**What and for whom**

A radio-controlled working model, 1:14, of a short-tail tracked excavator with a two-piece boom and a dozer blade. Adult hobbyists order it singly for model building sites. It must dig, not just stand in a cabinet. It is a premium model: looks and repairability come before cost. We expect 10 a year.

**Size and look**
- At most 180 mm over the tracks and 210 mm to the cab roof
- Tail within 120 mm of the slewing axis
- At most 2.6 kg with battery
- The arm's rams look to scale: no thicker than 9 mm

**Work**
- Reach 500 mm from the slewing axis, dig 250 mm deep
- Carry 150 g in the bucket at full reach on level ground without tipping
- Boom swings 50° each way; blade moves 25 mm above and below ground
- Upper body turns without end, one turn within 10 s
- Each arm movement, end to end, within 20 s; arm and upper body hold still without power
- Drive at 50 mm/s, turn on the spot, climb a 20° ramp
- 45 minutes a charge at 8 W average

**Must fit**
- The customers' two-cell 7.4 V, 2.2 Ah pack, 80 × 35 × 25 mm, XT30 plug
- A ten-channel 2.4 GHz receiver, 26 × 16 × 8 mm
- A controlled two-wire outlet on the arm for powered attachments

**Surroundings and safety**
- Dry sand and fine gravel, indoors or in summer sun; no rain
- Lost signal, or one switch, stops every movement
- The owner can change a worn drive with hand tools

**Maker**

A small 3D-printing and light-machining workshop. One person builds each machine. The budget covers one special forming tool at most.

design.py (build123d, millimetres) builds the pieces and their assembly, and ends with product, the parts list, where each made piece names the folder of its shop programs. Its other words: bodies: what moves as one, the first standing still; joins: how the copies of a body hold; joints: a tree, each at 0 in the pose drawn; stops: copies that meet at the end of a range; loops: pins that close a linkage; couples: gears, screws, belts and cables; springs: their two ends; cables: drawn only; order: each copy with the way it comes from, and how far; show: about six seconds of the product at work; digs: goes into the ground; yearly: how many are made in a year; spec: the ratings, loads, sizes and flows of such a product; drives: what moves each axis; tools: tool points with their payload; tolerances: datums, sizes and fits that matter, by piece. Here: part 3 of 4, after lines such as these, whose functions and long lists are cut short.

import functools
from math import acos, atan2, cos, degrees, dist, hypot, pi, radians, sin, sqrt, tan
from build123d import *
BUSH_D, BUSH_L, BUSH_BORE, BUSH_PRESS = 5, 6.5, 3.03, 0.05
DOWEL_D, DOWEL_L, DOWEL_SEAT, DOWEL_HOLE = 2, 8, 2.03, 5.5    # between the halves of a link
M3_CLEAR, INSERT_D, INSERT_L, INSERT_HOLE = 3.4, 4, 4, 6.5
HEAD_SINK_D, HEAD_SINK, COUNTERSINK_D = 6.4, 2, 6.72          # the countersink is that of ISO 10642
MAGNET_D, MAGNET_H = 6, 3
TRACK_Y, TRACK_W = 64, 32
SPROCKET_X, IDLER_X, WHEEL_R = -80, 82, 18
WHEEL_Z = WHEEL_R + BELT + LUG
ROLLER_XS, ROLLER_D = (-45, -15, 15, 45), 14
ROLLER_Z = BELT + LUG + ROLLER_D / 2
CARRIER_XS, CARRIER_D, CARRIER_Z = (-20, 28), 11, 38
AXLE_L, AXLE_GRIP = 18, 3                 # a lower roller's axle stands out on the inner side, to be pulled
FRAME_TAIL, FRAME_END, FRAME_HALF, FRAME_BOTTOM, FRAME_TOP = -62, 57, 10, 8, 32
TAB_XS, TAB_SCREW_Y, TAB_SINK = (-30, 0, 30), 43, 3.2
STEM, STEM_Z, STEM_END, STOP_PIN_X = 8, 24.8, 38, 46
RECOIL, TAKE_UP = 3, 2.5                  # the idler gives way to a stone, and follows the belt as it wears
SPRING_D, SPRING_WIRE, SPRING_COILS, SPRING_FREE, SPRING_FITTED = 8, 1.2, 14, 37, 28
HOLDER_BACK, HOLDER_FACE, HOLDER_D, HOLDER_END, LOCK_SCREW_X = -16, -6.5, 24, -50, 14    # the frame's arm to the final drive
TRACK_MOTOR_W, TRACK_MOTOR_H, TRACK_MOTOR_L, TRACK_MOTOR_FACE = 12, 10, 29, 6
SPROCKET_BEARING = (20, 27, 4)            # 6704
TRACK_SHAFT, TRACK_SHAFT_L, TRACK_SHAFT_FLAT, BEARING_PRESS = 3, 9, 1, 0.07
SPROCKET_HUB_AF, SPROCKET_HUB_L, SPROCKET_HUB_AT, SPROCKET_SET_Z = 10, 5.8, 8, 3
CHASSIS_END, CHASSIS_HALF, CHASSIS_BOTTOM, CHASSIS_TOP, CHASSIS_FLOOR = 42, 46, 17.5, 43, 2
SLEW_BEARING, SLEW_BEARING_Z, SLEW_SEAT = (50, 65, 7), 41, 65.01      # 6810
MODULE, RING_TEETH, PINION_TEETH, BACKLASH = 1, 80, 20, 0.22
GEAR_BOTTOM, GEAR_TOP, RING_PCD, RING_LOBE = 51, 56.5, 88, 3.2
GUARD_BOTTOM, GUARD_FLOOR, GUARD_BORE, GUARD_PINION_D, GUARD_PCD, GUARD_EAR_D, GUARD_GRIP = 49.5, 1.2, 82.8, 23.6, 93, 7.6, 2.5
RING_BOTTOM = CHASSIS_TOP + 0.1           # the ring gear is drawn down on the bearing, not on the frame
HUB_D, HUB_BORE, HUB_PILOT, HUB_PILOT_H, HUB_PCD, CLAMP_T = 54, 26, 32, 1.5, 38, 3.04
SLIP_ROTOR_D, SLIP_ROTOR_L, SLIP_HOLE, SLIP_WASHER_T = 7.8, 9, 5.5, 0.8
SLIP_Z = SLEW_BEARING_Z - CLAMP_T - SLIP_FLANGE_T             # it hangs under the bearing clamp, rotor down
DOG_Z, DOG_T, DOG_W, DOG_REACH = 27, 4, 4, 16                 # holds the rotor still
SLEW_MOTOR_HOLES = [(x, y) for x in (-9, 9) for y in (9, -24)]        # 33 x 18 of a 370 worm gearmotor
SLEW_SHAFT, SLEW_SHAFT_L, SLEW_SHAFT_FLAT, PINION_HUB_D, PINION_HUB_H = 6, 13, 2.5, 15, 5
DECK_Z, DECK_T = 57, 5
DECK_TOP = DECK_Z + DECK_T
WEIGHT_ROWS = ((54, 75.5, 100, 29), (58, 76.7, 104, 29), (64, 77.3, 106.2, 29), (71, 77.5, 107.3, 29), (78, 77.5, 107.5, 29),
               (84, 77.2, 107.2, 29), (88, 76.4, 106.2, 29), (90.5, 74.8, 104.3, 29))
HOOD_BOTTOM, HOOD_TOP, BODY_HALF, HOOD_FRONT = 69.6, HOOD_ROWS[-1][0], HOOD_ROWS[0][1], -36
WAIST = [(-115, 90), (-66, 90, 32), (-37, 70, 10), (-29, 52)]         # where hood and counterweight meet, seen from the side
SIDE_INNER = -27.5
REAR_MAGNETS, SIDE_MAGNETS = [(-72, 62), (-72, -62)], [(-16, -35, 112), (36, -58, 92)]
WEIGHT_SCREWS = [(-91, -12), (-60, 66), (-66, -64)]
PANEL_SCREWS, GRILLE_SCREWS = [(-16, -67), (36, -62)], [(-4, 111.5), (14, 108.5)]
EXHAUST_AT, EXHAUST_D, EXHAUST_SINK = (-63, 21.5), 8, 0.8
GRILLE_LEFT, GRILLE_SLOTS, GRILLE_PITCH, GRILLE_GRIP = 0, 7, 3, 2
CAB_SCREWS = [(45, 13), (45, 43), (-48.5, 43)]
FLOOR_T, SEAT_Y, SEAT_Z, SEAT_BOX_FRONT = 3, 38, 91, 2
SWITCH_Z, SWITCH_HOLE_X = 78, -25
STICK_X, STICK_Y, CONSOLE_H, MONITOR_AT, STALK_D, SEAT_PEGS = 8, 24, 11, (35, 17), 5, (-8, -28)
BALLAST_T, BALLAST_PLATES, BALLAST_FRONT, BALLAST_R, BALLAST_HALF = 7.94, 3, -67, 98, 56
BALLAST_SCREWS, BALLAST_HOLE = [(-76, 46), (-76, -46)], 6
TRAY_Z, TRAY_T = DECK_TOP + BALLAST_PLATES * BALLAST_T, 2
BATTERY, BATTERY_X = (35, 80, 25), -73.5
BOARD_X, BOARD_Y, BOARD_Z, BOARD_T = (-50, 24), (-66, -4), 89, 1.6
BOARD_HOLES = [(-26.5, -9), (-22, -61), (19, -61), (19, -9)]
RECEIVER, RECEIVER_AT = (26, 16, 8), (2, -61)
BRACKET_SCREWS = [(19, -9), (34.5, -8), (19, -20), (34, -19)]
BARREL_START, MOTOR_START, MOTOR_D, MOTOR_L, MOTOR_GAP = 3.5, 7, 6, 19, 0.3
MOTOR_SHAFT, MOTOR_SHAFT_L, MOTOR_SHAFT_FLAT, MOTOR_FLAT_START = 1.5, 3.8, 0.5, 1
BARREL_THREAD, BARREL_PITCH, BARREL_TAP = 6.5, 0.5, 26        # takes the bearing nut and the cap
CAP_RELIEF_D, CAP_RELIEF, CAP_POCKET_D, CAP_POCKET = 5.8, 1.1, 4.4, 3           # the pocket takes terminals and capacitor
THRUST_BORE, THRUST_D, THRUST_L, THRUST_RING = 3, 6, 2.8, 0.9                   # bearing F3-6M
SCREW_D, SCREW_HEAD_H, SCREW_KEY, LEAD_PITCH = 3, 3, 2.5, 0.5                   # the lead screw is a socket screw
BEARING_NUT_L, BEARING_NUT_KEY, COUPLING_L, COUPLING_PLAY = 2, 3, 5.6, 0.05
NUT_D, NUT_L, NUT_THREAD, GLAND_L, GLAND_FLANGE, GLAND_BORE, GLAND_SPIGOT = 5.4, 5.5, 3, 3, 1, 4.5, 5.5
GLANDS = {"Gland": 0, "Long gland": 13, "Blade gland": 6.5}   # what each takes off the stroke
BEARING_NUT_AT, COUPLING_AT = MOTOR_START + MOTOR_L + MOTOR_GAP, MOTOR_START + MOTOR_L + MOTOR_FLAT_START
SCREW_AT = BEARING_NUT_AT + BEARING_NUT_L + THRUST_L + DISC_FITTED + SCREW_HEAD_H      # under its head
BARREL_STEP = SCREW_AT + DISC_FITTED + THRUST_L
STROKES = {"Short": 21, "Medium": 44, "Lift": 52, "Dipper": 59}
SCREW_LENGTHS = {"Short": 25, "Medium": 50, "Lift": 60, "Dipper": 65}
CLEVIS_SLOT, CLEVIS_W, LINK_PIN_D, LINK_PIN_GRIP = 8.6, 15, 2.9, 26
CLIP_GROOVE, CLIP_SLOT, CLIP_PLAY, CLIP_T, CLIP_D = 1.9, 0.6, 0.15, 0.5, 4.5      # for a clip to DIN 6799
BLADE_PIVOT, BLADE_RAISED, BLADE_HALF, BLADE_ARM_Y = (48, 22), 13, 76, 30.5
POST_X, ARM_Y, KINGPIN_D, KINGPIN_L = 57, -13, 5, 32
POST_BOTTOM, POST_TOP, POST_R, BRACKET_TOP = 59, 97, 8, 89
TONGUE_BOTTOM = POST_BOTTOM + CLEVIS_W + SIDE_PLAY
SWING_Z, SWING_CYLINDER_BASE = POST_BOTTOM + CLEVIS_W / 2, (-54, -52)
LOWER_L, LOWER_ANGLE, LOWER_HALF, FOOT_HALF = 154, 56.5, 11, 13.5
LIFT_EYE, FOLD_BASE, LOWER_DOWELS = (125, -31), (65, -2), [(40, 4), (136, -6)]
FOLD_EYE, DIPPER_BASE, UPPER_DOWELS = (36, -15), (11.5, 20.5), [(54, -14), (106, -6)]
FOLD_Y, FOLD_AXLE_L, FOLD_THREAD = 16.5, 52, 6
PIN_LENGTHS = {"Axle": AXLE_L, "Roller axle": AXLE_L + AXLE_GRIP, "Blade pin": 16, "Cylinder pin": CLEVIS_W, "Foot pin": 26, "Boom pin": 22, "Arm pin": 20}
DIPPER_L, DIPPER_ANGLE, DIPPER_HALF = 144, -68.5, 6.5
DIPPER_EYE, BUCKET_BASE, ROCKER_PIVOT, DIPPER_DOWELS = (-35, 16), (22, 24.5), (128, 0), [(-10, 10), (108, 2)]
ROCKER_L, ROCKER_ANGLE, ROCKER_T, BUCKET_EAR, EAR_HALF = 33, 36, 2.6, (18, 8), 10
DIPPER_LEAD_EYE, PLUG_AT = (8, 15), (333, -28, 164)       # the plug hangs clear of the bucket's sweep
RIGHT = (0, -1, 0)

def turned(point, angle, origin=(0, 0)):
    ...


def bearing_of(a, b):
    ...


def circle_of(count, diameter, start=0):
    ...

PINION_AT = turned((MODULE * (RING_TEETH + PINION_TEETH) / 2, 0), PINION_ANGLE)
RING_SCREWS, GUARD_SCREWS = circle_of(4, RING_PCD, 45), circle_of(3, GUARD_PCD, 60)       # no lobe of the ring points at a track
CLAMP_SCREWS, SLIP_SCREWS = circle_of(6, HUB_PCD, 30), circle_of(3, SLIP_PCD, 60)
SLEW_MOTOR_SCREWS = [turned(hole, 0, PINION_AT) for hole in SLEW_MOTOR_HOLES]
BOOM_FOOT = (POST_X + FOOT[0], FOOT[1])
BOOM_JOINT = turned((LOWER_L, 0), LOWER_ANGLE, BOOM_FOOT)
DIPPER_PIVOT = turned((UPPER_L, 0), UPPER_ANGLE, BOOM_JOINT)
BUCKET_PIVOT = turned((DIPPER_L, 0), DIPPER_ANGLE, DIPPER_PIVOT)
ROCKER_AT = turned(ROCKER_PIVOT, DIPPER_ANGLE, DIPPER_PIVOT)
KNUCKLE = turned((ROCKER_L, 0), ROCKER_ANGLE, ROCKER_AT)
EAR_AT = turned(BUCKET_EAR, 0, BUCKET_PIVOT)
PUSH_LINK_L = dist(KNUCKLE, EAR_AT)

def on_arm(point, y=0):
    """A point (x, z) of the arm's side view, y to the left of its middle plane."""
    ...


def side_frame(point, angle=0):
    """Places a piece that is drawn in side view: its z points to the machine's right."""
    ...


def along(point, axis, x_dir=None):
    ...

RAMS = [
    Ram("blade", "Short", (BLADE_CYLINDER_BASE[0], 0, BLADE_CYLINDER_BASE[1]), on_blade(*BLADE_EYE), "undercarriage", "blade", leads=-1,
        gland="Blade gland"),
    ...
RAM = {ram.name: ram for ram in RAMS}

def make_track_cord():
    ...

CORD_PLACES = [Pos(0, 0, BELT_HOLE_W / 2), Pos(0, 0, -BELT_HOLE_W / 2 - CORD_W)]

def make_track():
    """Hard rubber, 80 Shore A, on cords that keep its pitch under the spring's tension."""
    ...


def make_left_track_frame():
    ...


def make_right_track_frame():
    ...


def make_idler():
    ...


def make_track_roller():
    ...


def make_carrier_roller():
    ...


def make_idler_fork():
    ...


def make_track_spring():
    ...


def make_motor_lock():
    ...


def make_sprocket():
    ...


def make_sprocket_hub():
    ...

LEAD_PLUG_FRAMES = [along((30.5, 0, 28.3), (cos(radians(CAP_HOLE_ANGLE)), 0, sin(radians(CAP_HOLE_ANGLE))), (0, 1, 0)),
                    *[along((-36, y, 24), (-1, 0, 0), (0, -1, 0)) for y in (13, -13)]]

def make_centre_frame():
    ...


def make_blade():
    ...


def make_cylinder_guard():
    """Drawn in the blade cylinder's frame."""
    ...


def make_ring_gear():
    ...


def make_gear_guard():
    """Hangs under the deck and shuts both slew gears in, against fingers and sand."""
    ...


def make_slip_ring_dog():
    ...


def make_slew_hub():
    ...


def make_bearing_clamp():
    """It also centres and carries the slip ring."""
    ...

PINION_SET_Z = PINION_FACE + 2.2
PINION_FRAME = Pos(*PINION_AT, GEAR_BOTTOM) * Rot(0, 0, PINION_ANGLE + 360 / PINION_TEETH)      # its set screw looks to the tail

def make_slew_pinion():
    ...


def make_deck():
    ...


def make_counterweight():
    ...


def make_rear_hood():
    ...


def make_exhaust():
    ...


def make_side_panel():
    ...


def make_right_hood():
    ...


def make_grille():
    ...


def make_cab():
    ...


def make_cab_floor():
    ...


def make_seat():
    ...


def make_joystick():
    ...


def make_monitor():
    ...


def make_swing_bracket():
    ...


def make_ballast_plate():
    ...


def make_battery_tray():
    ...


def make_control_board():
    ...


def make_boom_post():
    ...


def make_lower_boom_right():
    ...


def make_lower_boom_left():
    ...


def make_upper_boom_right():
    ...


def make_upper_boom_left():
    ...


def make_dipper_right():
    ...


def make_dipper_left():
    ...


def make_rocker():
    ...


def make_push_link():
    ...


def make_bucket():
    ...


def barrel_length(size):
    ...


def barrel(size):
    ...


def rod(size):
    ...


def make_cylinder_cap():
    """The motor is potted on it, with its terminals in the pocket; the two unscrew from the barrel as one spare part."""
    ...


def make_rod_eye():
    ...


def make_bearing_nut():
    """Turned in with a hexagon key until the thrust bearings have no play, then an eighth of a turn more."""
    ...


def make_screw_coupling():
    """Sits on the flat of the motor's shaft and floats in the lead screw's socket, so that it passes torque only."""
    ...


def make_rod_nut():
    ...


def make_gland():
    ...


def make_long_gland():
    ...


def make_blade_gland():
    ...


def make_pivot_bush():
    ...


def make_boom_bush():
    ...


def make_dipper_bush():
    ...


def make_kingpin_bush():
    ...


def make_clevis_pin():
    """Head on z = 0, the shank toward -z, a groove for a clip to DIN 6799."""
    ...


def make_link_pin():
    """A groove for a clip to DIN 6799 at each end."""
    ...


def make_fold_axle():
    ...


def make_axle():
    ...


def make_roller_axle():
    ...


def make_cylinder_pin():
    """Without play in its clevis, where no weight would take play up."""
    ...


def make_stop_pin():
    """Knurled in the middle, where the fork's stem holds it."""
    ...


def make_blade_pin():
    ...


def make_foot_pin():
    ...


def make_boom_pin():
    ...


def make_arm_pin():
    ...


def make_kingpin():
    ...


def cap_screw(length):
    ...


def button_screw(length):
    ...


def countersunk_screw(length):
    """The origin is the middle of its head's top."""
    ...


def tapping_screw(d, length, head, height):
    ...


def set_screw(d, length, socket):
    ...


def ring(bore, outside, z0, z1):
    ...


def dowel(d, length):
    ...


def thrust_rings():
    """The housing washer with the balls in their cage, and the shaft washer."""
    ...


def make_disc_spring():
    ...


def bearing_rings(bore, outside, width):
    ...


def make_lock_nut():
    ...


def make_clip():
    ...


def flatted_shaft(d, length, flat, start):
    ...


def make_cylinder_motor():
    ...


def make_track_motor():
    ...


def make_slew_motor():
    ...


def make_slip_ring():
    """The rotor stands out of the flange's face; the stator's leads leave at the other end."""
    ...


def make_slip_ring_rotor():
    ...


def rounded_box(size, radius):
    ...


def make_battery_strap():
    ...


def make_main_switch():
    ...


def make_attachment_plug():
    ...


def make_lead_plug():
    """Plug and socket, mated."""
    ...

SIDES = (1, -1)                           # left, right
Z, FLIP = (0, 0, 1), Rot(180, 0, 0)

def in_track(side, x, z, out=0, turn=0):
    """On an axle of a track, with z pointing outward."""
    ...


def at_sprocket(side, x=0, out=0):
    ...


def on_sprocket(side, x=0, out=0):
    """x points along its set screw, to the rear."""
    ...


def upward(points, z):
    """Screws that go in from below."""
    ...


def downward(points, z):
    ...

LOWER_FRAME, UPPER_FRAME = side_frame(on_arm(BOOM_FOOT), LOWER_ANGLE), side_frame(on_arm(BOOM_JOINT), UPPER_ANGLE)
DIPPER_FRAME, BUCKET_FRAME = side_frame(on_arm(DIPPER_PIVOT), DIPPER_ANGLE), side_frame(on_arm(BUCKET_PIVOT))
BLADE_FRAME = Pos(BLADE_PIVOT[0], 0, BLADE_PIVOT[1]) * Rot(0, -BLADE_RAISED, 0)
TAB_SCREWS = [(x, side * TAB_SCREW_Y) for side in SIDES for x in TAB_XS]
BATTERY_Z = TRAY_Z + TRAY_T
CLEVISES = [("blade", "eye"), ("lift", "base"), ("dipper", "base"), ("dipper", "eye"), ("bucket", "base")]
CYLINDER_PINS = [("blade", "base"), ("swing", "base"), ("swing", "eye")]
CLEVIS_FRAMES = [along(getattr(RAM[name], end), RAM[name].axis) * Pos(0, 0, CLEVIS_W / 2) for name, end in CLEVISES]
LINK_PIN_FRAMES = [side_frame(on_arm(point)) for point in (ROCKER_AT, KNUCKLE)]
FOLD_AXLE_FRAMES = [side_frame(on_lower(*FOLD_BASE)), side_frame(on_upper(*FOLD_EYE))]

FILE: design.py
# Two thrust bearings in each cylinder, with z toward the lead screw's head between them.
THRUST_FRAMES = [place for ram in RAMS for place in (ram.at(BEARING_NUT_AT + BEARING_NUT_L), ram.at(BARREL_STEP) * FLIP)]


def rams(size):
    return [ram for ram in RAMS if ram.size == size]


def pin_across(point, name):
    return side_frame(on_arm(point, PIN_LENGTHS[name] / 2))


if __name__ == "__main__":
    track, idler, fork, spring = make_track(), make_idler(), make_idler_fork(), make_track_spring()
    roller, carrier, sprocket, sprocket_hub, lock = make_track_roller(), make_carrier_roller(), make_sprocket(), make_sprocket_hub(), make_motor_lock()
    track_motor, track_shaft = make_track_motor(), flatted_shaft(TRACK_SHAFT, TRACK_SHAFT_L, TRACK_SHAFT_FLAT, 1.5)
    axle, roller_axle, stop_pin, cord, lead_plug = make_axle(), make_roller_axle(), make_stop_pin(), make_track_cord(), make_lead_plug()
    weight_screw, clamp_screw, flange_screw, flange_washer = countersunk_screw(6), countersunk_screw(10), button_screw(6), ring(3.2, 9, 0, SLIP_WASHER_T)
    sprocket_inner, sprocket_outer = bearing_rings(*SPROCKET_BEARING)
    slew_inner, slew_outer = bearing_rings(*SLEW_BEARING)
    insert, magnet, clip, lock_nut = ring(3, INSERT_D, -INSERT_L, 0), dowel(MAGNET_D, MAGNET_H), make_clip(), make_lock_nut()
    short_screw, long_screw, frame_screw, ballast_screw = button_screw(8), button_screw(10), cap_screw(12), cap_screw(30)
    tapping, long_tapping, small_tapping = tapping_screw(2.9, 9.5, 5.5, 2.4), tapping_screw(2.9, 13, 5.5, 2.4), tapping_screw(2.2, 6.5, 4.2, 1.8)
    shaft_screw, boom_bush, dipper_bush, cylinder_pin = set_screw(3, 5, 1.5), make_boom_bush(), make_dipper_bush(), make_cylinder_pin()
    ballast, joystick, rocker, bush = make_ballast_plate(), make_joystick(), make_rocker(), make_pivot_bush()
    clevis_pin, link_pin, fold_axle = make_clevis_pin(), make_link_pin(), make_fold_axle()
    blade_pin, boom_pin, arm_pin, half_pin = make_blade_pin(), make_boom_pin(), make_arm_pin(), dowel(DOWEL_D, DOWEL_L)
    cap, eye, bearing_nut, coupling, rod_nut = make_cylinder_cap(), make_rod_eye(), make_bearing_nut(), make_screw_coupling(), make_rod_nut()
    gland, long_gland, disc, (housing_washer, shaft_washer) = make_gland(), make_long_gland(), make_disc_spring(), thrust_rings()
    motor, motor_shaft = make_cylinder_motor(), flatted_shaft(MOTOR_SHAFT, MOTOR_SHAFT_L, MOTOR_SHAFT_FLAT, MOTOR_FLAT_START)
    barrels, rods, studs = ({size: make(size) for size in STROKES} for make in (barrel, rod, lambda size: cap_screw(SCREW_LENGTHS[size])))

    assembly = Compound(children=[
        make_centre_frame(),  # Centre frame-1
        Pos(0, TRACK_Y, 0) * make_left_track_frame(),  # Left track frame-1
        Pos(0, -TRACK_Y, 0) * make_right_track_frame(),  # Right track frame-1
        *[side_frame((0, side * TRACK_Y, 0)) * track for side in SIDES],  # Track
        *[side_frame((0, side * TRACK_Y, 0)) * place * cord for side in SIDES for place in CORD_PLACES],  # Track cord
        *[Pos(0, side * TRACK_Y, 0) * fork for side in SIDES],  # Idler fork
        *[in_track(side, IDLER_X, WHEEL_Z) * idler for side in SIDES],  # Idler
        *[along((STEM_END, side * TRACK_Y, STEM_Z), (-1, 0, 0)) * spring for side in SIDES],  # Track spring
        *[in_track(side, x, ROLLER_Z) * roller for side in SIDES for x in ROLLER_XS],  # Track roller
        *[in_track(side, x, CARRIER_Z) * carrier for side in SIDES for x in CARRIER_XS],  # Carrier roller
        *[in_track(side, x, ROLLER_Z, AXLE_L - FRAME_HALF) * FLIP * roller_axle for side in SIDES for x in ROLLER_XS],  # Roller axle
        *[in_track(side, x, CARRIER_Z, AXLE_L / 2) * FLIP * axle for side in SIDES for x in CARRIER_XS],  # Axle
        *[in_track(side, IDLER_X, WHEEL_Z, -AXLE_L / 2) * axle for side in SIDES],  # Axle
        *[in_track(side, STOP_PIN_X, STEM_Z, -AXLE_L / 2) * stop_pin for side in SIDES],  # Stop pin
        *[at_sprocket(side) * lock for side in SIDES],  # Motor lock
        *[at_sprocket(side, out=TRACK_MOTOR_FACE) * track_motor for side in SIDES],  # Track motor
        *[on_sprocket(side, out=TRACK_MOTOR_FACE) * track_shaft for side in SIDES],  # Track motor shaft
        *[at_sprocket(side, out=-SPROCKET_BEARING[2] / 2) * sprocket_inner for side in SIDES],  # Sprocket bearing inner ring
        *[at_sprocket(side, out=-SPROCKET_BEARING[2] / 2) * sprocket_outer for side in SIDES],  # Sprocket bearing outer ring
        *[on_sprocket(side) * sprocket for side in SIDES],  # Sprocket
        *[on_sprocket(side, out=SPROCKET_HUB_AT) * Rot(0, 0, -90) * sprocket_hub for side in SIDES],  # Sprocket hub
        *[on_sprocket(side, TRACK_SHAFT_FLAT + 5, SPROCKET_HUB_AT + SPROCKET_SET_Z) * Rot(0, 90, 0) * shaft_screw for side in SIDES],  # Set screw
        *[at_sprocket(side, LOCK_SCREW_X, HOLDER_BACK - 2) * FLIP * small_tapping for side in SIDES],  # Lock screw
        *[place * insert for place in upward(TAB_SCREWS, CHASSIS_BOTTOM)],  # Frame insert
        *[place * frame_screw for place in upward(TAB_SCREWS, FRAME_BOTTOM + TAB_SINK)],  # Frame screw
        BLADE_FRAME * make_blade(),  # Blade-1
        *[along((BLADE_PIVOT[0], side * (BLADE_ARM_Y - PIN_LENGTHS["Blade pin"] / 2), BLADE_PIVOT[1]), (0, side, 0)) * blade_pin for side in SIDES],  # Blade pin
        RAM["blade"].frame * make_cylinder_guard(),  # Cylinder guard-1

        Pos(0, 0, SLIP_Z) * make_slip_ring(),  # Slip ring-1
        Pos(0, 0, SLIP_Z) * make_slip_ring_rotor(),  # Slip ring rotor-1
        *[place * flange_washer for place in upward(SLIP_SCREWS, SLIP_Z)],  # Slip ring washer
        *[place * flange_screw for place in upward(SLIP_SCREWS, SLIP_Z - SLIP_WASHER_T)],  # Slip ring screw
        Pos(0, 0, DOG_Z) * make_slip_ring_dog(),  # Slip ring dog-1
        *[place * lead_plug for place in LEAD_PLUG_FRAMES],  # Lead plug
        Pos(0, 0, SLEW_BEARING_Z) * slew_inner,  # Slew bearing inner ring-1
        Pos(0, 0, SLEW_BEARING_Z) * slew_outer,  # Slew bearing outer ring-1
        make_ring_gear(),  # Ring gear-1
        *[place * insert for place in downward(RING_SCREWS, CHASSIS_TOP)],  # Ring insert
        *[place * short_screw for place in downward(RING_SCREWS, RING_BOTTOM + RING_LOBE)],  # Ring screw
        make_slew_hub(),  # Slew hub-1
        Pos(0, 0, SLEW_BEARING_Z - CLAMP_T) * make_bearing_clamp(),  # Bearing clamp-1
        *[place * clamp_screw for place in upward(CLAMP_SCREWS, SLEW_BEARING_Z - CLAMP_T)],  # Clamp screw
        *[place * long_screw for place in downward(circle_of(6, HUB_PCD), DECK_TOP - HEAD_SINK)],  # Hub screw
        Pos(*PINION_AT, DECK_TOP) * make_slew_motor(),  # Slew motor-1
        PINION_FRAME * Pos(0, 0, DECK_TOP - GEAR_BOTTOM) * FLIP * flatted_shaft(SLEW_SHAFT, SLEW_SHAFT_L, SLEW_SHAFT_FLAT, 1),  # Slew motor shaft-1
        PINION_FRAME * make_slew_pinion(),  # Slew pinion-1
        PINION_FRAME * Pos(SLEW_SHAFT_FLAT + 5, 0, PINION_SET_Z) * Rot(0, 90, 0) * shaft_screw,  # Set screw-3
        make_gear_guard(),  # Gear guard-1
        *[place * small_tapping for place in upward(GUARD_SCREWS, DECK_Z - GUARD_GRIP)],  # Guard screw
        *[place * short_screw for place in upward(SLEW_MOTOR_SCREWS, DECK_Z + HEAD_SINK)],  # Motor screw

        make_deck(),  # Deck-1
        make_counterweight(),  # Counterweight-1
        *[place * insert for place in upward(WEIGHT_SCREWS + BALLAST_SCREWS, DECK_Z)],  # Deck insert
        *[place * weight_screw for place in upward(WEIGHT_SCREWS, WEIGHT_ROWS[0][0])],  # Counterweight screw
        *[Pos(0, 0, DECK_TOP + k * BALLAST_T) * ballast for k in range(BALLAST_PLATES)],  # Ballast plate
        Pos(0, 0, TRAY_Z) * make_battery_tray(),  # Battery tray-1
        *[place * ballast_screw for place in downward(BALLAST_SCREWS, BATTERY_Z)],  # Ballast screw
        Pos(BATTERY_X, 0, BATTERY_Z) * rounded_box(BATTERY, 3),  # Battery-1
        Pos(BATTERY_X, 0, TRAY_Z) * make_battery_strap(),  # Battery strap-1
        Pos(0, 0, BOARD_Z) * make_control_board(),  # Control board-1
        *[place * small_tapping for place in downward(BOARD_HOLES, BOARD_Z + BOARD_T)],  # Board screw
        Pos(*RECEIVER_AT, DECK_TOP) * rounded_box(RECEIVER, 1),  # Receiver-1
        make_swing_bracket(),  # Swing bracket-1
        *[place * insert for place in upward(BRACKET_SCREWS, DECK_TOP)],  # Bracket insert
        *[place * short_screw for place in upward(BRACKET_SCREWS, DECK_Z + HEAD_SINK)],  # Bracket screw
        make_rear_hood(),  # Rear hood-1
        Pos(*EXHAUST_AT, HOOD_TOP - EXHAUST_SINK) * make_exhaust(),  # Exhaust-1
        make_side_panel(),  # Side panel-1
        make_right_hood(),  # Right hood-1
        make_grille(),  # Grille-1
        *[along((x, SIDE_INNER - GRILLE_GRIP, z), RIGHT) * small_tapping for x, z in GRILLE_SCREWS],  # Grille screw
        *[Pos(x, y, WAIST[0][1] - 1 + lift) * magnet for lift in (-MAGNET_H, 0) for x, y in REAR_MAGNETS],  # Magnet
        *[Pos(x, y, z + lift) * magnet for lift in (-MAGNET_H, 0) for x, y, z in SIDE_MAGNETS],  # Magnet
        make_cab(),  # Cab-1
        make_cab_floor(),  # Cab floor-1
        Pos(0, SEAT_Y, SEAT_Z) * make_seat(),  # Seat-1
        *[Pos(STICK_X, SEAT_Y + side * STICK_Y, SEAT_Z + CONSOLE_H) * joystick for side in SIDES],  # Joystick
        Pos(*MONITOR_AT, DECK_TOP + FLOOR_T + 2) * make_monitor(),  # Monitor-1
        along((SEAT_BOX_FRONT, SEAT_Y, SWITCH_Z), (1, 0, 0), (0, 1, 0)) * make_main_switch(),  # Main switch-1
        *[place * long_tapping for place in upward(CAB_SCREWS, DECK_Z + HEAD_SINK)],  # Cab screw
        *[place * tapping for place in upward(PANEL_SCREWS, DECK_Z + HEAD_SINK)],  # Panel screw

        Pos(POST_X, ARM_Y, 0) * make_boom_post(),  # Boom post-1
        Pos(POST_X, ARM_Y, TONGUE_BOTTOM) * make_kingpin_bush(),  # Kingpin bush-1
        Pos(POST_X, ARM_Y, POST_TOP - 3 - KINGPIN_L) * make_kingpin(),  # Kingpin-1
        LOWER_FRAME * make_lower_boom_right(),  # Lower boom right-1
        LOWER_FRAME * make_lower_boom_left(),  # Lower boom left-1
        UPPER_FRAME * make_upper_boom_right(),  # Upper boom right-1
        UPPER_FRAME * make_upper_boom_left(),  # Upper boom left-1
        DIPPER_FRAME * make_dipper_right(),  # Dipper right-1
        DIPPER_FRAME * make_dipper_left(),  # Dipper left-1
        *[frame * Pos(u, v, -DOWEL_L / 2) * half_pin
          for frame, points in ((LOWER_FRAME, LOWER_DOWELS), (UPPER_FRAME, UPPER_DOWELS), (DIPPER_FRAME, DIPPER_DOWELS)) for u, v in points],  # Locating dowel
        BUCKET_FRAME * make_bucket(),  # Bucket-1
        *[side_frame(on_arm(ROCKER_AT, side * (LINK_PIN_GRIP - ROCKER_T) / 2 + ROCKER_T / 2), ROCKER_ANGLE) * rocker for side in SIDES],  # Rocker
        side_frame(on_arm(KNUCKLE), bearing_of(KNUCKLE, EAR_AT)) * make_push_link(),  # Push link-1
        *[along((BLADE_PIVOT[0], side * BLADE_ARM_Y - BUSH_L / 2, BLADE_PIVOT[1]), (0, 1, 0)) * bush for side in SIDES],  # Pivot bush
        *[side_frame(on_arm(point, CLEVIS_W / 2)) * boom_bush for point in (BOOM_FOOT, BOOM_JOINT)],  # Boom bush
        *[side_frame(on_arm(point, DIPPER_HALF)) * dipper_bush for point in (DIPPER_PIVOT, BUCKET_PIVOT)],  # Dipper bush
        *[along(getattr(RAM[name], end), RAM[name].axis) * Pos(0, 0, -CLEVIS_W / 2) * cylinder_pin for name, end in CYLINDER_PINS],  # Cylinder pin
        pin_across(BOOM_FOOT, "Foot pin") * make_foot_pin(),  # Foot pin-1
        *[pin_across(point, "Boom pin") * boom_pin for point in (BOOM_JOINT, turned(LIFT_EYE, LOWER_ANGLE, BOOM_FOOT))],  # Boom pin
        *[pin_across(point, "Arm pin") * arm_pin for point in (DIPPER_PIVOT, BUCKET_PIVOT, EAR_AT)],  # Arm pin
        *[place * clevis_pin for place in CLEVIS_FRAMES],  # Clevis pin
        *[place * link_pin for place in LINK_PIN_FRAMES],  # Link pin
        *[place * Pos(0, 0, -CLEVIS_W - 0.2 - CLIP_T) * clip for place in CLEVIS_FRAMES],  # Clip
        *[place * turn * Pos(0, 0, LINK_PIN_GRIP / 2 + 0.2) * clip for turn in (Rot(0, 0, 0), FLIP) for place in LINK_PIN_FRAMES],  # Clip
        *[place * fold_axle for place in FOLD_AXLE_FRAMES],  # Fold axle
        *[place * turn * Pos(0, 0, FOLD_Y + CLEVIS_SLOT / 2) * lock_nut for place in FOLD_AXLE_FRAMES for turn in (Rot(0, 0, 0), FLIP)],  # Lock nut
        Pos(PLUG_AT) * make_attachment_plug(),  # Attachment plug-1

        *[ram.at(0) * cap for ram in RAMS],  # Cylinder cap
        *[ram.at(MOTOR_START) * motor for ram in RAMS],  # Cylinder motor
        *[ram.at(MOTOR_START + MOTOR_L) * motor_shaft for ram in RAMS],  # Cylinder motor shaft
        *[ram.at(COUPLING_AT) * coupling for ram in RAMS],  # Screw coupling
        *[ram.at(BEARING_NUT_AT) * bearing_nut for ram in RAMS],  # Bearing nut
        *[place * housing_washer for place in THRUST_FRAMES],  # Thrust bearing housing washer
        *[place * shaft_washer for place in THRUST_FRAMES],  # Thrust bearing shaft washer
        *[place * Pos(0, 0, THRUST_L) * disc for place in THRUST_FRAMES],  # Disc spring
        *[ram.at(BARREL_STEP + ram.out) * rod_nut for ram in RAMS],  # Rod nut
        *[ram.at(ram.length) * eye for ram in RAMS],  # Rod eye
        *[ram.at(BARREL_START + barrel_length(ram.size)) * gland for ram in RAMS if ram.gland == "Gland"],  # Gland
        *[ram.at(BARREL_START + barrel_length(ram.size)) * long_gland for ram in RAMS if ram.gland == "Long gland"],  # Long gland
        RAM["blade"].at(BARREL_START + barrel_length("Short")) * make_blade_gland(),  # Blade gland-1
        *[ram.at(BARREL_START) * barrels["Short"] for ram in rams("Short")],  # Short barrel
        *[ram.at(BARREL_START) * barrels["Medium"] for ram in rams("Medium")],  # Medium barrel
        *[ram.at(BARREL_START) * barrels["Lift"] for ram in rams("Lift")],  # Lift barrel
        *[ram.at(BARREL_START) * barrels["Dipper"] for ram in rams("Dipper")],  # Dipper barrel
        *[ram.at(BARREL_STEP + NUT_THREAD + ram.out) * rods["Short"] for ram in rams("Short")],  # Short rod
        *[ram.at(BARREL_STEP + NUT_THREAD + ram.out) * rods["Medium"] for ram in rams("Medium")],  # Medium rod
        *[ram.at(BARREL_STEP + NUT_THREAD + ram.out) * rods["Lift"] for ram in rams("Lift")],  # Lift rod
        *[ram.at(BARREL_STEP + NUT_THREAD + ram.out) * rods["Dipper"] for ram in rams("Dipper")],  # Dipper rod

        *[ram.at(SCREW_AT) * FLIP * studs["Short"] for ram in rams("Short")],  # Short lead screw
        *[ram.at(SCREW_AT) * FLIP * studs["Medium"] for ram in rams("Medium")],  # Medium lead screw
        *[ram.at(SCREW_AT) * FLIP * studs["Lift"] for ram in rams("Lift")],  # Lift lead screw
        *[ram.at(SCREW_AT) * FLIP * studs["Dipper"] for ram in rams("Dipper")],  # Dipper lead screw
    ])


# ---- the product ----
def copies(name, *numbers):
    return [f"{name}-{n}" for n in numbers]


def each(name, count):
    return copies(name, *range(1, count + 1))


def made(name, material, finish, **more):
    return {name: {"folder": name.lower().replace(" ", "_"), "material": material, "finish": finish, **more}}


def printed(finish, *names):
    return {key: value for name in names for key, value in made(name, "PETG", finish).items()}


def bought(what, *names, **more):
    return {name: {"bought": what, **more} for name in names}


def thread(male, d, pitch, start, end):
    return {"male": male, "d": d, "pitch": pitch, "from": list(start), "to": list(end)}


def barrel_thread(male, start, end):
    return [thread(male, BARREL_THREAD, BARREL_PITCH, (0, 0, start), (0, 0, end))]


WHITE, GREY, DARK, BLACK, HARD_ANODISED = "#f1ece4 plastic", "#555654 plastic", "#3a3b3a plastic", "#1c1c1c plastic", "#6f6861 anodised aluminium"
RED_LEAD, BLACK_LEAD = "#c8141c plastic", "black plastic"
CYLINDER_MOTOR = "planetary gear motor 6 mm, 136:1, 6 V, 500 rpm, 14 mN m rated, 54 mN m stall, with suppression capacitor"
TRACK_MOTOR = "micro metal gear motor 12 mm, 1000:1, 6 V, 31 rpm, 0.25 N m rated, 0.6 N m peak, with suppression capacitor"
SLEW_MOTOR = "worm gear motor 200:1, 6 V, 30 rpm, 0.3 N m rated, 0.7 N m peak, self-locking, with suppression capacitor"
SLIP_RING = "capsule slip ring 22 mm, 6 x 2 A"

PIECES = {
    **printed(DARK, "Centre frame", "Left track frame", "Right track frame", "Idler fork", "Motor lock", "Sprocket", "Ring gear", "Gear guard",
              "Slip ring dog", "Cylinder guard", "Push link", "Battery tray"),
    **printed(BLACK, "Idler", "Track roller", "Carrier roller", "Grille"),
    **printed(GREY, "Deck", "Counterweight", "Rear hood", "Right hood", "Blade"),
    **printed("#414141 plastic", "Bucket", "Exhaust"),
    **printed(WHITE, "Side panel", "Cab", "Cab floor", "Seat", "Joystick", "Monitor", "Boom post", "Rocker"),
    **printed(WHITE, *[f"{link} {side}" for link in ("Lower boom", "Upper boom", "Dipper") for side in ("right", "left")]),
    **printed("#8a5c30 plastic", "Swing bracket"),
    **made("Track", "rubber NR", "black rubber"),
    **made("Track spring", "stainless steel 304", "stainless steel"),
    **made("Slew hub", "aluminium 6061-T6", "aluminium"),
    **made("Bearing clamp", "stainless steel 304", "stainless steel"),
    **made("Slew pinion", "brass C360", "brass"),
    **made("Sprocket hub", "brass C360", "brass"),
    **made("Ballast plate", "mild steel S235", "zinc steel"),
    **made("Control board", "FR4", "green plastic"),
    **{key: value for size in STROKES for key, value in made(f"{size} rod", "aluminium 6061-T6", HARD_ANODISED).items()},
    **{key: value for size in STROKES
       for key, value in made(f"{size} barrel", "aluminium 6061-T6", HARD_ANODISED, threads=barrel_thread(False, 0, BARREL_TAP)).items()},
    **made("Cylinder cap", "aluminium 6061-T6", "aluminium", threads=barrel_thread(True, BARREL_START + CAP_RELIEF, MOTOR_START)),
    **made("Bearing nut", "brass C360", "brass", threads=barrel_thread(True, 0, BEARING_NUT_L)),
    **made("Rod eye", "aluminium 6061-T6", "aluminium"),
    **made("Screw coupling", "steel C45", "steel"),
    **made("Rod nut", "phosphor bronze", "bronze"),
    **{key: value for name in GLANDS for key, value in made(name, "aluminium 6061-T6", HARD_ANODISED).items()},
    **{key: value for name in ("Pivot bush", "Boom bush", "Dipper bush", "Kingpin bush") for key, value in made(name, "brass C360", "brass").items()},
    **made("Clevis pin", "brass C360", "brass"),
    **made("Link pin", "brass C360", "brass"),
    **made("Fold axle", "stainless steel 420", "stainless steel"),
    **{key: value for name in ("Axle", "Roller axle", "Stop pin", "Blade pin", "Cylinder pin")
       for key, value in made(name, "stainless steel 303", "stainless steel").items()},
    **{key: value for name in ("Foot pin", "Boom pin", "Arm pin", "Kingpin")
       for key, value in made(name, "stainless steel 303", "blackened steel").items()},
    # The plain standard screw has only 18 mm of thread at these lengths, and will not do.
    **{f"{size} lead screw": {"bought": f"fully threaded socket head cap screw M3 x {length}, class 12.9", "material": "steel", "finish": "blackened steel",
                              "grams": round(0.5 + 0.045 * length, 1), "threads": [thread(True, SCREW_D, LEAD_PITCH, (0, 0, 0), (0, 0, -length))]}
       for size, length in SCREW_LENGTHS.items()},
    **bought("thrust ball bearing F3-6M, 3 x 6 x 2.8", "Thrust bearing housing washer", "Thrust bearing shaft washer", material="steel",
             finish="steel", grams=0.15),
    **bought("disc spring 6 x 3.2 x 0.3, 0.45 high, 120 N", "Disc spring", material="spring steel", finish="blackened steel", grams=0.05),
    **bought("aramid belt cord 0.3 mm, wound as a band", "Track cord", material="fabric", finish="black fabric", grams=0.9, flexible=True),
    **bought(CYLINDER_MOTOR, "Cylinder motor", material="steel", finish="steel", grams=2),
    **bought(CYLINDER_MOTOR, "Cylinder motor shaft", material="steel", finish="steel", grams=0.05),
    **bought(TRACK_MOTOR, "Track motor", material="steel", finish="steel", grams=10),
    **bought(TRACK_MOTOR, "Track motor shaft", material="steel", finish="steel", grams=0.5),
    **bought(SLEW_MOTOR, "Slew motor", material="steel", finish="steel", grams=157,
             threads=[thread(False, 3, 0.5, (x, y, 0), (x, y, 7)) for x, y in SLEW_MOTOR_HOLES]),
    **bought(SLEW_MOTOR, "Slew motor shaft", material="steel", finish="steel", grams=3),
    **bought(SLIP_RING, "Slip ring", material="ABS", finish="black plastic", grams=14),
    **bought(SLIP_RING, "Slip ring rotor", material="ABS", finish="black plastic", grams=3),
    **bought("ball bearing 6810 ZZ, 50 x 65 x 7", "Slew bearing inner ring", "Slew bearing outer ring", material="steel", finish="steel", grams=26),
    **bought("ball bearing 6704 ZZ, 20 x 27 x 4", "Sprocket bearing inner ring", "Sprocket bearing outer ring", material="steel",
             finish="steel", grams=3),
    **bought("lithium-polymer battery 2S 7.4 V 2.2 Ah, 80 x 35 x 25, with protection board and thermistor", "Battery", material="PP",
             finish="blue plastic", grams=125),
    **bought("hook-and-loop strap 12 mm", "Battery strap", material="fabric", finish="black fabric", grams=2, flexible=True),
    **bought("radio receiver 2.4 GHz, 10 channels on a serial bus, 5 V, with failsafe", "Receiver", material="ABS", finish="black plastic", grams=5),
    **bought("two-pin plug, JST RCY", "Attachment plug", material="PA6", finish="#c8141c plastic", grams=0.4),
    **bought("two-pin plug and socket, JST RCY, 3 A", "Lead plug", material="PA6", finish="#c8141c plastic", grams=0.8),
    **bought("SWITCH rocker", "Main switch"),
    **bought("MAGNET 6x3", "Magnet"),
    **bought("INSERT M3x4", "Frame insert", "Ring insert", "Deck insert", "Bracket insert"),
    **bought("ISO10642 M3x6", "Counterweight screw"),
    **bought("ISO10642 M3x10", "Clamp screw"),
    **bought("ISO7380 M3x6", "Slip ring screw"),
    **bought("ISO7380 M3x8", "Ring screw", "Motor screw", "Bracket screw"),
    **bought("ISO7380 M3x10", "Hub screw"),
    **bought("ISO4762 M3x12", "Frame screw"),
    **bought("ISO4762 M3x30", "Ballast screw"),
    # Set screws, the cylinders' caps and bearing nuts, and the screws in hub, clamp and slew gearbox go in with a weak threadlocker that spares plastics.
    **bought("ISO4026 M3x5", "Set screw"),
    **bought("ISO10511 M3", "Lock nut"),
    **bought("large washer ISO 7093, 3.2 x 9 x 0.8", "Slip ring washer", material="steel", finish="zinc steel", grams=0.35),
    **bought("DIN6799 1.9", "Clip"),
    **bought("TAPPING 2.9x9.5", "Panel screw"),
    **bought("TAPPING 2.9x13", "Cab screw"),
    **bought("TAPPING 2.2x6.5", "Lock screw", "Board screw", "Grille screw", "Guard screw"),
    **bought("ISO2338 2x8", "Locating dowel"),
}

SIDE_NAMES = {1: "left", 2: "right"}


def ram_parts(ram):
    """The copies of one cylinder."""
    n, k = RAMS.index(ram) + 1, rams(ram.size).index(ram) + 1
    gland = f"{ram.gland}-{[r for r in RAMS if r.gland == ram.gland].index(ram) + 1}"
    thrust = {f"{end}_{key}": f"{piece}-{2 * n - 1 + i}" for i, end in enumerate(("rear", "front"))
              for key, piece in (("race", "Thrust bearing housing washer"), ("runner", "Thrust bearing shaft washer"), ("disc", "Disc spring"))}
    return dict(barrel=f"{ram.size} barrel-{k}", rod=f"{ram.size} rod-{k}", stud=f"{ram.size} lead screw-{k}", gland=gland, cap=f"Cylinder cap-{n}",
                motor=f"Cylinder motor-{n}", shaft=f"Cylinder motor shaft-{n}", coupling=f"Screw coupling-{n}", bearing_nut=f"Bearing nut-{n}",
                nut=f"Rod nut-{n}", eye=f"Rod eye-{n}", **thrust)


def clevis(name, end):
    n = CLEVISES.index((name, end)) + 1
    return [f"Clevis pin-{n}", f"Clip-{n}"]


def hinge(name, on, moves, at, axis=RIGHT, **more):
    return {"name": name, "type": "hinge", "on": on, "moves": moves, "at": list(at), "axis": list(axis), **more}


def put(what, way=None, travel=40, **more):
    step = {"put": [what] if isinstance(what, str) else list(what), **more}
    return {**step, "from": [round(v, 4) for v in way], "travel": travel} if way else step


def group(name, *steps):
    return {"group": name, "steps": list(steps)}


def bucket_turn(ram_length):
    """How far the bucket has turned when its cylinder has this length."""
    base, reach = turned(BUCKET_BASE, DIPPER_ANGLE, DIPPER_PIVOT), hypot(*BUCKET_EAR)
    corner = lambda a, b, c: degrees(acos((a * a + b * b - c * c) / (2 * a * b)))
    knuckle = turned((ROCKER_L, 0), bearing_of(ROCKER_AT, base) - corner(dist(ROCKER_AT, base), ROCKER_L, ram_length), ROCKER_AT)
    return round(bearing_of(BUCKET_PIVOT, knuckle) - corner(dist(BUCKET_PIVOT, knuckle), reach, PUSH_LINK_L) - bearing_of((0, 0), BUCKET_EAR), 2)


ABOVE, BELOW, AHEAD, BEHIND, LEFT = (0, 0, 1), (0, 0, -1), (1, 0, 0), (-1, 0, 0), (0, 1, 0)
PIVOTS = {"blade": (BLADE_PIVOT[0], 0, BLADE_PIVOT[1]), "swing": (POST_X, ARM_Y, SWING_Z), "lift": on_arm(BOOM_FOOT),
          "right fold": on_arm(BOOM_JOINT), "left fold": on_arm(BOOM_JOINT),
          "dipper": on_arm(DIPPER_PIVOT), "bucket": on_arm(ROCKER_AT)}
RANGES = {name: RAM[name].swing(pivot) for name, pivot in PIVOTS.items()}
LINK_CLIPS = each("Clip", len(CLEVISES) + 4)[len(CLEVISES):]

BODIES = {
    "undercarriage": ["Centre frame-1"],
    "blade": ["Blade-1", *copies("Pivot bush", 1, 2), *clevis("blade", "eye")],
    "upper body": ["Deck-1", "Slew hub-1", "Bearing clamp-1", "Slew bearing inner ring-1", "Slip ring-1", "Slew motor-1", "Counterweight-1",
                   "Battery tray-1", "Battery-1",
                   "Battery strap-1", "Control board-1", "Receiver-1", "Swing bracket-1", "Kingpin bush-1", "Rear hood-1", "Exhaust-1",
                   "Side panel-1", "Right hood-1", "Grille-1",
                   "Cab-1", "Cab floor-1", "Seat-1", "Monitor-1", "Main switch-1", "Cylinder pin-2", "Gear guard-1",
                   *[copy for name, count in (("Clamp screw", 6), ("Hub screw", 6), ("Motor screw", 4), ("Deck insert", 5),
                                              ("Counterweight screw", 3), ("Ballast plate", BALLAST_PLATES),
                                              ("Ballast screw", 2), ("Board screw", 4), ("Bracket insert", 4), ("Bracket screw", 4),
                                              ("Grille screw", 2), ("Magnet", 8),
                                              ("Slip ring screw", 3), ("Slip ring washer", 3), ("Guard screw", 3),
                                              ("Joystick", 2), ("Cab screw", 3), ("Panel screw", 2)) for copy in each(name, count)]],
    "slew pinion": ["Slew pinion-1", "Slew motor shaft-1", "Set screw-3"],
    "post": ["Boom post-1", "Kingpin-1", "Boom bush-1", "Cylinder pin-3", *clevis("lift", "base")],
    "lower boom": ["Lower boom right-1", "Lower boom left-1", *copies("Locating dowel", 1, 2), "Foot pin-1", *each("Boom pin", 2), "Fold axle-1",
                   *copies("Lock nut", 1, 2)],
    "upper boom": ["Upper boom right-1", "Upper boom left-1", *copies("Locating dowel", 3, 4), "Boom bush-2", "Arm pin-1",
                   "Fold axle-2", *copies("Lock nut", 3, 4), *clevis("dipper", "base")],
    "dipper": ["Dipper right-1", "Dipper left-1", *copies("Locating dowel", 5, 6), *each("Dipper bush", 2), *clevis("dipper", "eye"),
               *clevis("bucket", "base")],
    "plug": ["Attachment plug-1"],
    "rocker": [*each("Rocker", 2), *each("Link pin", 2), *LINK_CLIPS],
    "push link": ["Push link-1"],
    "bucket": ["Bucket-1", *copies("Arm pin", 2, 3)],
}
JOINTS = [
    hinge("blade", "undercarriage", "blade", PIVOTS["blade"], range=RANGES["blade"]),
    hinge("slew", "undercarriage", "upper body", (0, 0, SLEW_BEARING_Z + SLEW_BEARING[2] / 2), Z),
    hinge("slew pinion", "upper body", "slew pinion", (*PINION_AT, DECK_Z), Z),
    hinge("boom swing", "upper body", "post", (POST_X, ARM_Y, (TONGUE_BOTTOM + BRACKET_TOP) / 2), Z, range=RANGES["swing"]),
    hinge("lower boom", "post", "lower boom", PIVOTS["lift"], range=RANGES["lift"]),
    hinge("upper boom", "lower boom", "upper boom", PIVOTS["right fold"], range=RANGES["right fold"]),
    hinge("dipper", "upper boom", "dipper", PIVOTS["dipper"], range=RANGES["dipper"]),
    hinge("bucket", "dipper", "bucket", on_arm(BUCKET_PIVOT), range=[bucket_turn(RAM["bucket"].open), bucket_turn(RAM["bucket"].closed)]),
    hinge("rocker", "dipper", "rocker", on_arm(ROCKER_AT)),
    hinge("push link", "rocker", "push link", on_arm(KNUCKLE)),
    # The plug hangs free on its leads
    {"name": "plug", "type": "ball", "on": "dipper", "moves": "plug", "at": list(PLUG_AT), "axis": list(Z), "range": [-20, 20], "slack": True},
]
LOOPS = [{"between": ["push link", "bucket"], "at": list(on_arm(EAR_AT)), "axis": list(RIGHT)}]
COUPLES = [{"follows": "slew pinion", "drive": "slew", "ratio": RING_TEETH / PINION_TEETH, "between": ["Slew pinion-1", "Ring gear-1"]}]
STOPS, SPRINGS = [], []
PRESSED_IN = [("Frame insert", 6, "Centre frame-1"), ("Ring insert", 4, "Centre frame-1"), ("Blade pin", 2, "Centre frame-1"),
              ("Deck insert", 5, "Deck-1"), ("Bracket insert", 4, "Swing bracket-1"), ("Kingpin bush", 1, "Swing bracket-1"),
              ("Kingpin", 1, "Boom post-1"), ("Pivot bush", 2, "Blade-1")]
THROUGH_HALVES = [("Foot pin-1", "Lower boom"), ("Boom pin-1", "Lower boom"), ("Boom pin-2", "Lower boom"), ("Fold axle-1", "Lower boom"),
                  ("Arm pin-1", "Upper boom"), ("Fold axle-2", "Upper boom"), ("Boom bush-2", "Upper boom"), ("Dipper bush-1", "Dipper"),
                  ("Dipper bush-2", "Dipper")]
JOINS = [
    *[[copy, host, "press"] for name, count, host in PRESSED_IN for copy in each(name, count)],
    *[[f"Cylinder pin-{n + 1}", host, "press"] for n, host in enumerate(("Centre frame-1", "Deck-1", "Boom post-1"))],
    ["Boom bush-1", "Boom post-1", "press"], ["Slip ring dog-1", "Slip ring rotor-1", "glue"],
    *[[plug, "Centre frame-1", "glue"] for plug in each("Lead plug", 3)],      # the socket, by a dab of hot melt
    *[[copy, f"{link} {side}-1", "press"] for copy, link in THROUGH_HALVES for side in ("left", "right")],
    *[[copy, "Bucket-1", "press"] for copy in copies("Arm pin", 2, 3)],
    *[[f"{link} left-1", f"{link} right-1", "glue"] for link in ("Lower boom", "Upper boom", "Dipper")],
    ["Slew bearing inner ring-1", "Slew hub-1", "press"],
    ["Exhaust-1", "Rear hood-1", "glue"], ["Seat-1", "Cab floor-1", "glue"], ["Monitor-1", "Cab floor-1", "glue"],
    *[[stick, "Seat-1", "glue"] for stick in each("Joystick", 2)],
    # The receiver sticks on double-sided tape, and the strap closes by hook and loop
    ["Main switch-1", "Cab floor-1", "snap"], ["Receiver-1", "Deck-1", "glue"], ["Battery strap-1", "Battery-1", "tie"],
    ["Cylinder guard-1", "Short barrel-1", "glue"],
    *[[f"Magnet-{n + 1}", host, "glue"]
      for n, host in enumerate(["Counterweight-1"] * 2 + ["Rear hood-1"] * 2 + ["Side panel-1"] * 2 + ["Right hood-1"] * 2)],
    *[[f"Magnet-{n}", f"Magnet-{n + 2}", "magnet"] for n in (1, 2, 5, 6)],
]
# Slew: 30 rpm through 20 : 80. Its brake is the self-locking worm
DRIVES = [{"joint": "slew", "by": ["Slew motor-1", "Slew motor shaft-1"], "rated": 1.1, "peak": 2.5, "speed": 45, "brake": True}]
BENCH = []

for n, side in zip(SIDE_NAMES, SIDES):
    name, frame, y = SIDE_NAMES[n], f"{SIDE_NAMES[n].capitalize()} track frame-1", side * TRACK_Y
    outside, inside, cords = (0, side, 0), (0, -side, 0), copies("Track cord", 2 * n - 1, 2 * n)
    wheels = [(f"{name} roller {k + 1}", f"Track roller-{4 * n - 3 + k}", f"Roller axle-{4 * n - 3 + k}", (x, y, ROLLER_Z)) for k, x in enumerate(ROLLER_XS)]
    wheels += [(f"{name} carrier roller {k + 1}", f"Carrier roller-{2 * n - 1 + k}", f"Axle-{2 * n - 1 + k}", (x, y, CARRIER_Z))
               for k, x in enumerate(CARRIER_XS)]
    BODIES |= {f"{name} sprocket": [f"{piece}-{n}" for piece in ("Sprocket", "Track motor shaft", "Sprocket bearing outer ring", "Sprocket hub",
                                                                 "Set screw")],
               f"{name} idler fork": [f"Idler fork-{n}", f"Axle-{4 + n}", f"Stop pin-{n}"], f"{name} idler": [f"Idler-{n}"],
               **{body: [wheel] for body, wheel, _, _ in wheels}}
    JOINTS += [hinge(f"{name} track", "undercarriage", f"{name} sprocket", (SPROCKET_X, y, WHEEL_Z), LEFT),
               {"name": f"{name} tensioner", "type": "slide", "on": "undercarriage", "moves": f"{name} idler fork", "at": [STOP_PIN_X, y, STEM_Z],
                "axis": list(AHEAD), "range": [-RECOIL, TAKE_UP]},
               hinge(f"{name} idler", f"{name} idler fork", f"{name} idler", (IDLER_X, y, WHEEL_Z), LEFT),
               *[hinge(body, "undercarriage", body, at, LEFT) for body, _, _, at in wheels]]
    # The belt's cords hold the idler between its stops, with 18 N in each strand.
    STOPS += [{"joint": f"{name} tensioner", "at": -RECOIL, "between": [f"Idler fork-{n}", frame]},
              {"joint": f"{name} tensioner", "at": TAKE_UP, "between": [f"Stop pin-{n}", frame]}]
    SPRINGS += [{"copy": f"Track spring-{n}", "from": ["undercarriage", [STEM_END - SPRING_FITTED, y, STEM_Z]],
                 "to": [f"{name} idler fork", [STEM_END, y, STEM_Z]]}]
    COUPLES += [{"follows": f"{name} idler", "drive": f"{name} track", "between": [f"Idler-{n}", f"Sprocket-{n}"], "belt": f"Track-{n}"}]
    JOINS += [*[[axle, frame, "press"] for _, _, axle, _ in wheels], [f"Axle-{4 + n}", f"Idler fork-{n}", "press"],
              [f"Stop pin-{n}", f"Idler fork-{n}", "press"],
              [f"Sprocket hub-{n}", f"Sprocket-{n}", "glue"], [f"Sprocket bearing outer ring-{n}", f"Sprocket-{n}", "press"],
              [f"Sprocket bearing inner ring-{n}", frame, "press"], *[[cord, f"Track-{n}", "overmould"] for cord in cords]]
    DRIVES += [{"joint": f"{name} track", "by": [f"Track motor-{n}", f"Track motor shaft-{n}"], "rated": 0.25, "peak": 0.6, "speed": 186}]
    BENCH += [
        group(f"{name} idler unit", put(f"Idler fork-{n}"), put(f"Idler-{n}", AHEAD), put(f"Axle-{4 + n}", outside)),
        group(f"{name} sprocket", put(f"Sprocket-{n}"), put(f"Sprocket hub-{n}", inside, 20)),
        group(f"{name} belt", put(cords), put(f"Track-{n}", in_place="poured")),
        group(f"{name} track unit", put(frame), put([wheel for _, wheel, _, _ in wheels[:4]], BELOW, 20),
              put([wheel for _, wheel, _, _ in wheels[4:]], ABOVE, 20),
              put([axle for _, _, axle, _ in wheels], inside), put(f"Track spring-{n}", AHEAD, 50), put(f"@{name} idler unit", AHEAD, 30),
              put(f"Stop pin-{n}", inside, 25), put([f"Sprocket bearing inner ring-{n}", f"Sprocket bearing outer ring-{n}"], outside, 20),
              put([f"Track motor-{n}", f"Track motor shaft-{n}"], inside, 45), put(f"Motor lock-{n}", inside, 20), put(f"Lock screw-{n}", inside, 20),
              put(f"@{name} sprocket", outside, 25), put(f"Set screw-{n}", BEHIND, 25),
              put(f"@{name} belt", in_place="wound")),   # an endless belt, rolled on with the idler pushed back
    ]

# Each cylinder: 500 rpm on M3 x 0.5 gives 4.2 mm/s. A newton takes 0.24 mN m in the greased thread and 0.01 in the thrust bearings,
# which pass it to the barrel: the motor's 14 mN m push or pull 56 N, and the 25 mN m at the current limit 100 N.
# At each end of the stroke a disc spring gives way, so the motor slows down over 20 ms and the nut cannot jam; the controller then cuts it off.
FORCE, ROD_SPEED = (56, 100), 4.2
PUSHED = {"blade": "blade", "swing": "boom swing", "lift": "lower boom", "right fold": "upper boom", "left fold": "upper boom", "dipper": "dipper",
          "bucket": "bucket"}
BUCKET_LEVER = 1 / radians(bucket_turn(RAM["bucket"].length) - bucket_turn(RAM["bucket"].length + 1))
for ram in RAMS:
    p, name, front, rear = ram_parts(ram), ram.name, tuple(ram.way), tuple(-ram.way)
    BODIES |= {f"{name} barrel": [p[k] for k in ("barrel", "cap", "motor", "gland", "bearing_nut", "rear_race",
                                                 "front_race")] + ["Cylinder guard-1"] * (name == "blade"),
               f"{name} screw": [p[k] for k in ("stud", "coupling", "shaft", "rear_runner", "front_runner", "rear_disc", "front_disc")],
               f"{name} rod": [p[k] for k in ("rod", "nut", "eye")]}
    travel = [round(ram.closed - ram.length, 3), round(ram.open - ram.length, 3)]
    JOINTS += [hinge(f"{name} barrel", ram.on, f"{name} barrel", ram.base, ram.axis),
               {"name": f"{name} rod", "type": "slide", "on": f"{name} barrel", "moves": f"{name} rod",
                "at": list(ram.point(BARREL_START + barrel_length(ram.size))), "axis": list(front), "range": travel},
               hinge(f"{name} screw", f"{name} barrel", f"{name} screw", ram.point(SCREW_AT), front)]
    LOOPS += [{"between": [f"{name} rod", ram.pushes], "at": list(ram.eye), "axis": list(ram.axis)}]
    COUPLES += [{"follows": f"{name} screw", "drive": f"{name} rod", "ratio": -360 / LEAD_PITCH, "between": [p["stud"], p["nut"]]}]
    STOPS += [{"joint": f"{name} rod", "at": travel[0], "between": [p["nut"], p["front_race"]]},
              {"joint": f"{name} rod", "at": travel[1], "between": [p["nut"], p["gland"]]}]
    JOINS += [[p[a], p[b], "glue"] for a, b in (("gland", "barrel"), ("motor", "cap"), ("coupling", "shaft"), ("nut", "rod"), ("eye", "rod"))]
    lever = BUCKET_LEVER if name == "bucket" else ram.lever(PIVOTS[name])
    rated, peak = FORCE
    DRIVES += [{"joint": PUSHED[name], "by": [p["motor"], p["shaft"]], "rated": round(rated * lever / 1000, 2), "peak": round(peak * lever / 1000, 2),
                "speed": round(degrees(ROD_SPEED / lever)), "brake": True}]
    BENCH += [
        group(f"{name} rod", put(p["rod"]), put(p["nut"], rear, 10)),
        group(f"{name} screw", put(p["stud"]), put(p["front_disc"], front, 70), put([p["front_runner"], p["front_race"]], front, 70)),
        group(f"{name} drive", put(p["cap"]), put([p["motor"], p["shaft"]], front, 10), put(p["coupling"], front, 10)),
        group(f"{name} cylinder", put(p["barrel"]), put(p["gland"], front, 20), put(f"@{name} rod", rear, 160), put(p["eye"], front, 12),
              put(f"@{name} screw", rear, 110), put(p["rear_disc"], rear, 35), put([p["rear_runner"], p["rear_race"]], rear, 35),
              put(p["bearing_nut"], rear, 30), put(f"@{name} drive", rear, 35),
              *[put("Cylinder guard-1", tuple(-ram.frame.x_axis.direction), 10)] * (name == "blade")),
    ]


def pinned(name, end):
    bolt, clip = clevis(name, end)
    frame = CLEVIS_FRAMES[CLEVISES.index((name, end))]
    way = {"path": [[0, -18, 0], [0, 0, 25]]} if (name, end) == ("blade", "eye") else {"way": tuple(frame.z_axis.direction), "travel": 22}
    return [put(bolt, **way), put(clip, tuple(-frame.x_axis.direction), 6)]


def halves(link, dowels, *bushes):
    """The pivots are reamed once more through the glued halves, and any bushes go in."""
    return group(link.lower(), put(f"{link} left-1"), put(copies("Locating dowel", *dowels), RIGHT, 15), put(f"{link} right-1", RIGHT, 15),
                 *[put(bush, RIGHT, 20) for bush in bushes])


def square_to(ram):
    return tuple(Vector(RIGHT).cross(RAM[ram].way))


ORDER = [
    *BENCH,
    group("blade", put("Blade-1"), put("Pivot bush-1", LEFT, 12), put("Pivot bush-2", RIGHT, 12)),
    group("slew bearing", put("Slew hub-1"), put(["Slew bearing inner ring-1", "Slew bearing outer ring-1"], BELOW, 15),
          put("Bearing clamp-1", BELOW, 10), put(each("Clamp screw", 6), BELOW, 15),
          put(["Slip ring-1", "Slip ring rotor-1"], BELOW, 25), put(each("Slip ring washer", 3), BELOW, 10), put(each("Slip ring screw", 3), BELOW, 10),
          put("Slip ring dog-1", BELOW, 10)),
    group("bracket", put("Swing bracket-1"), put(each("Bracket insert", 4), BELOW, 10), put("Kingpin bush-1", ABOVE, 20)),
    group("post", put("Boom post-1"), put("Boom bush-1", RIGHT, 20)),
    group("weight", put("Counterweight-1"), put(copies("Magnet", 1, 2), ABOVE, 10)),
    group("panel", put("Side panel-1"), put(copies("Magnet", 5, 6), ABOVE, 15)),
    group("deck", put("Deck-1"), put(each("Deck insert", 5), BELOW, 10),
          put(["Slew motor-1", "Slew motor shaft-1"], ABOVE, 45), put(each("Motor screw", 4), BELOW, 15), put("Slew pinion-1", BELOW, 20),
          put("Set screw-3", tuple(PINION_FRAME.x_axis.direction), 50), put("@bracket", ABOVE), put(each("Bracket screw", 4), BELOW, 15),
          put("Gear guard-1", BELOW, 15), put(each("Guard screw", 3), BELOW, 15),
          put("@swing cylinder", tuple(RAM["swing"].way), 12), put("Cylinder pin-2", ABOVE, 20),
          put("@post", AHEAD), put("Kingpin-1", ABOVE, 45), put("Cylinder pin-3", ABOVE, 20), put("Receiver-1", ABOVE), put("@panel", RIGHT, 60),
          put(each("Panel screw", 2), BELOW, 15),
          put("@weight", BEHIND, 80), put(each("Counterweight screw", 3), BELOW, 15)),
    group("seat", put("Cab floor-1"), put("Main switch-1", AHEAD, 25), put("Seat-1", ABOVE, 20), put(each("Joystick", 2), ABOVE, 15),
          put("Monitor-1", ABOVE, 20)),
    group("rear hood", put("Rear hood-1"), put(copies("Magnet", 3, 4), BELOW, 30), put("Exhaust-1", ABOVE, 10)),
    group("right hood", put("Right hood-1"), put(copies("Magnet", 7, 8), BELOW, 30)),
    halves("Lower boom", (1, 2)), halves("Upper boom", (3, 4), "Boom bush-2"), halves("Dipper", (5, 6), *each("Dipper bush", 2)),

    put("Centre frame-1"), put(each("Frame insert", 6), BELOW, 10), put(each("Ring insert", 4), ABOVE, 10),
    *[put(plug, tuple(place.z_axis.direction), 25) for plug, place in zip(each("Lead plug", 3), LEAD_PLUG_FRAMES)],
    put("@blade cylinder", AHEAD, 20), put("Cylinder pin-1", RIGHT, 20), put("@blade", AHEAD, 20), put("Blade pin-1", LEFT, 25),
    put("Blade pin-2", RIGHT, 25), *pinned("blade", "eye"),
    put("@left track unit", LEFT, 40), put("@right track unit", RIGHT, 40), put(each("Frame screw", 6), BELOW, 25),
    put("@slew bearing", ABOVE, 30), put("Ring gear-1", ABOVE, 25), put(each("Ring screw", 4), ABOVE, 20),
    put("@deck", ABOVE, 20), put(each("Hub screw", 6), ABOVE, 40),
    *[put(plate, ABOVE) for plate in each("Ballast plate", BALLAST_PLATES)], put("Battery tray-1", ABOVE), put(each("Ballast screw", 2), ABOVE),
    put("Control board-1", path=[[0, 0, 2], [0, 80, 0]]), put(each("Board screw", 4), ABOVE, 15), put("Grille-1", LEFT, 15),
    put(each("Grille screw", 2), RIGHT, 15),
    put("@seat", ABOVE), put("Cab-1", ABOVE, 100), put(each("Cab screw", 3), BELOW, 20),
    put("@lift cylinder", tuple(RAM["lift"].way), 20), *pinned("lift", "base"),
    put("@lower boom", square_to("lift"), 20), put("Foot pin-1", RIGHT, 30), put("Boom pin-2", RIGHT, 30),
    put("@upper boom", AHEAD, 30), put("Boom pin-1", RIGHT, 30), put(each("Fold axle", 2), RIGHT, 55),
    put("@right fold cylinder", RIGHT, 20), put("@left fold cylinder", LEFT, 20), put(copies("Lock nut", 1, 3), RIGHT, 10),
    put(copies("Lock nut", 2, 4), LEFT, 10),
    put("@dipper", AHEAD, 30), put("Arm pin-1", RIGHT, 30), put("@dipper cylinder", ABOVE, 20), *pinned("dipper", "base"), *pinned("dipper", "eye"),
    put("Bucket-1", BELOW, 20), put("Arm pin-2", RIGHT, 57), put("Push link-1", ABOVE, 20), put("Arm pin-3", RIGHT, 57),
    put("@bucket cylinder", square_to("bucket"), 20), *pinned("bucket", "base"),
    put("Rocker-1", LEFT, 10), put("Rocker-2", RIGHT, 10), put(each("Link pin", 2), RIGHT, 35), put(LINK_CLIPS, BEHIND, 8),
    put("Attachment plug-1", BELOW, 15), put("Battery-1", ABOVE), put("Battery strap-1", in_place="wound"),
    put("@rear hood", ABOVE, 60), put("@right hood", ABOVE, 50),
]
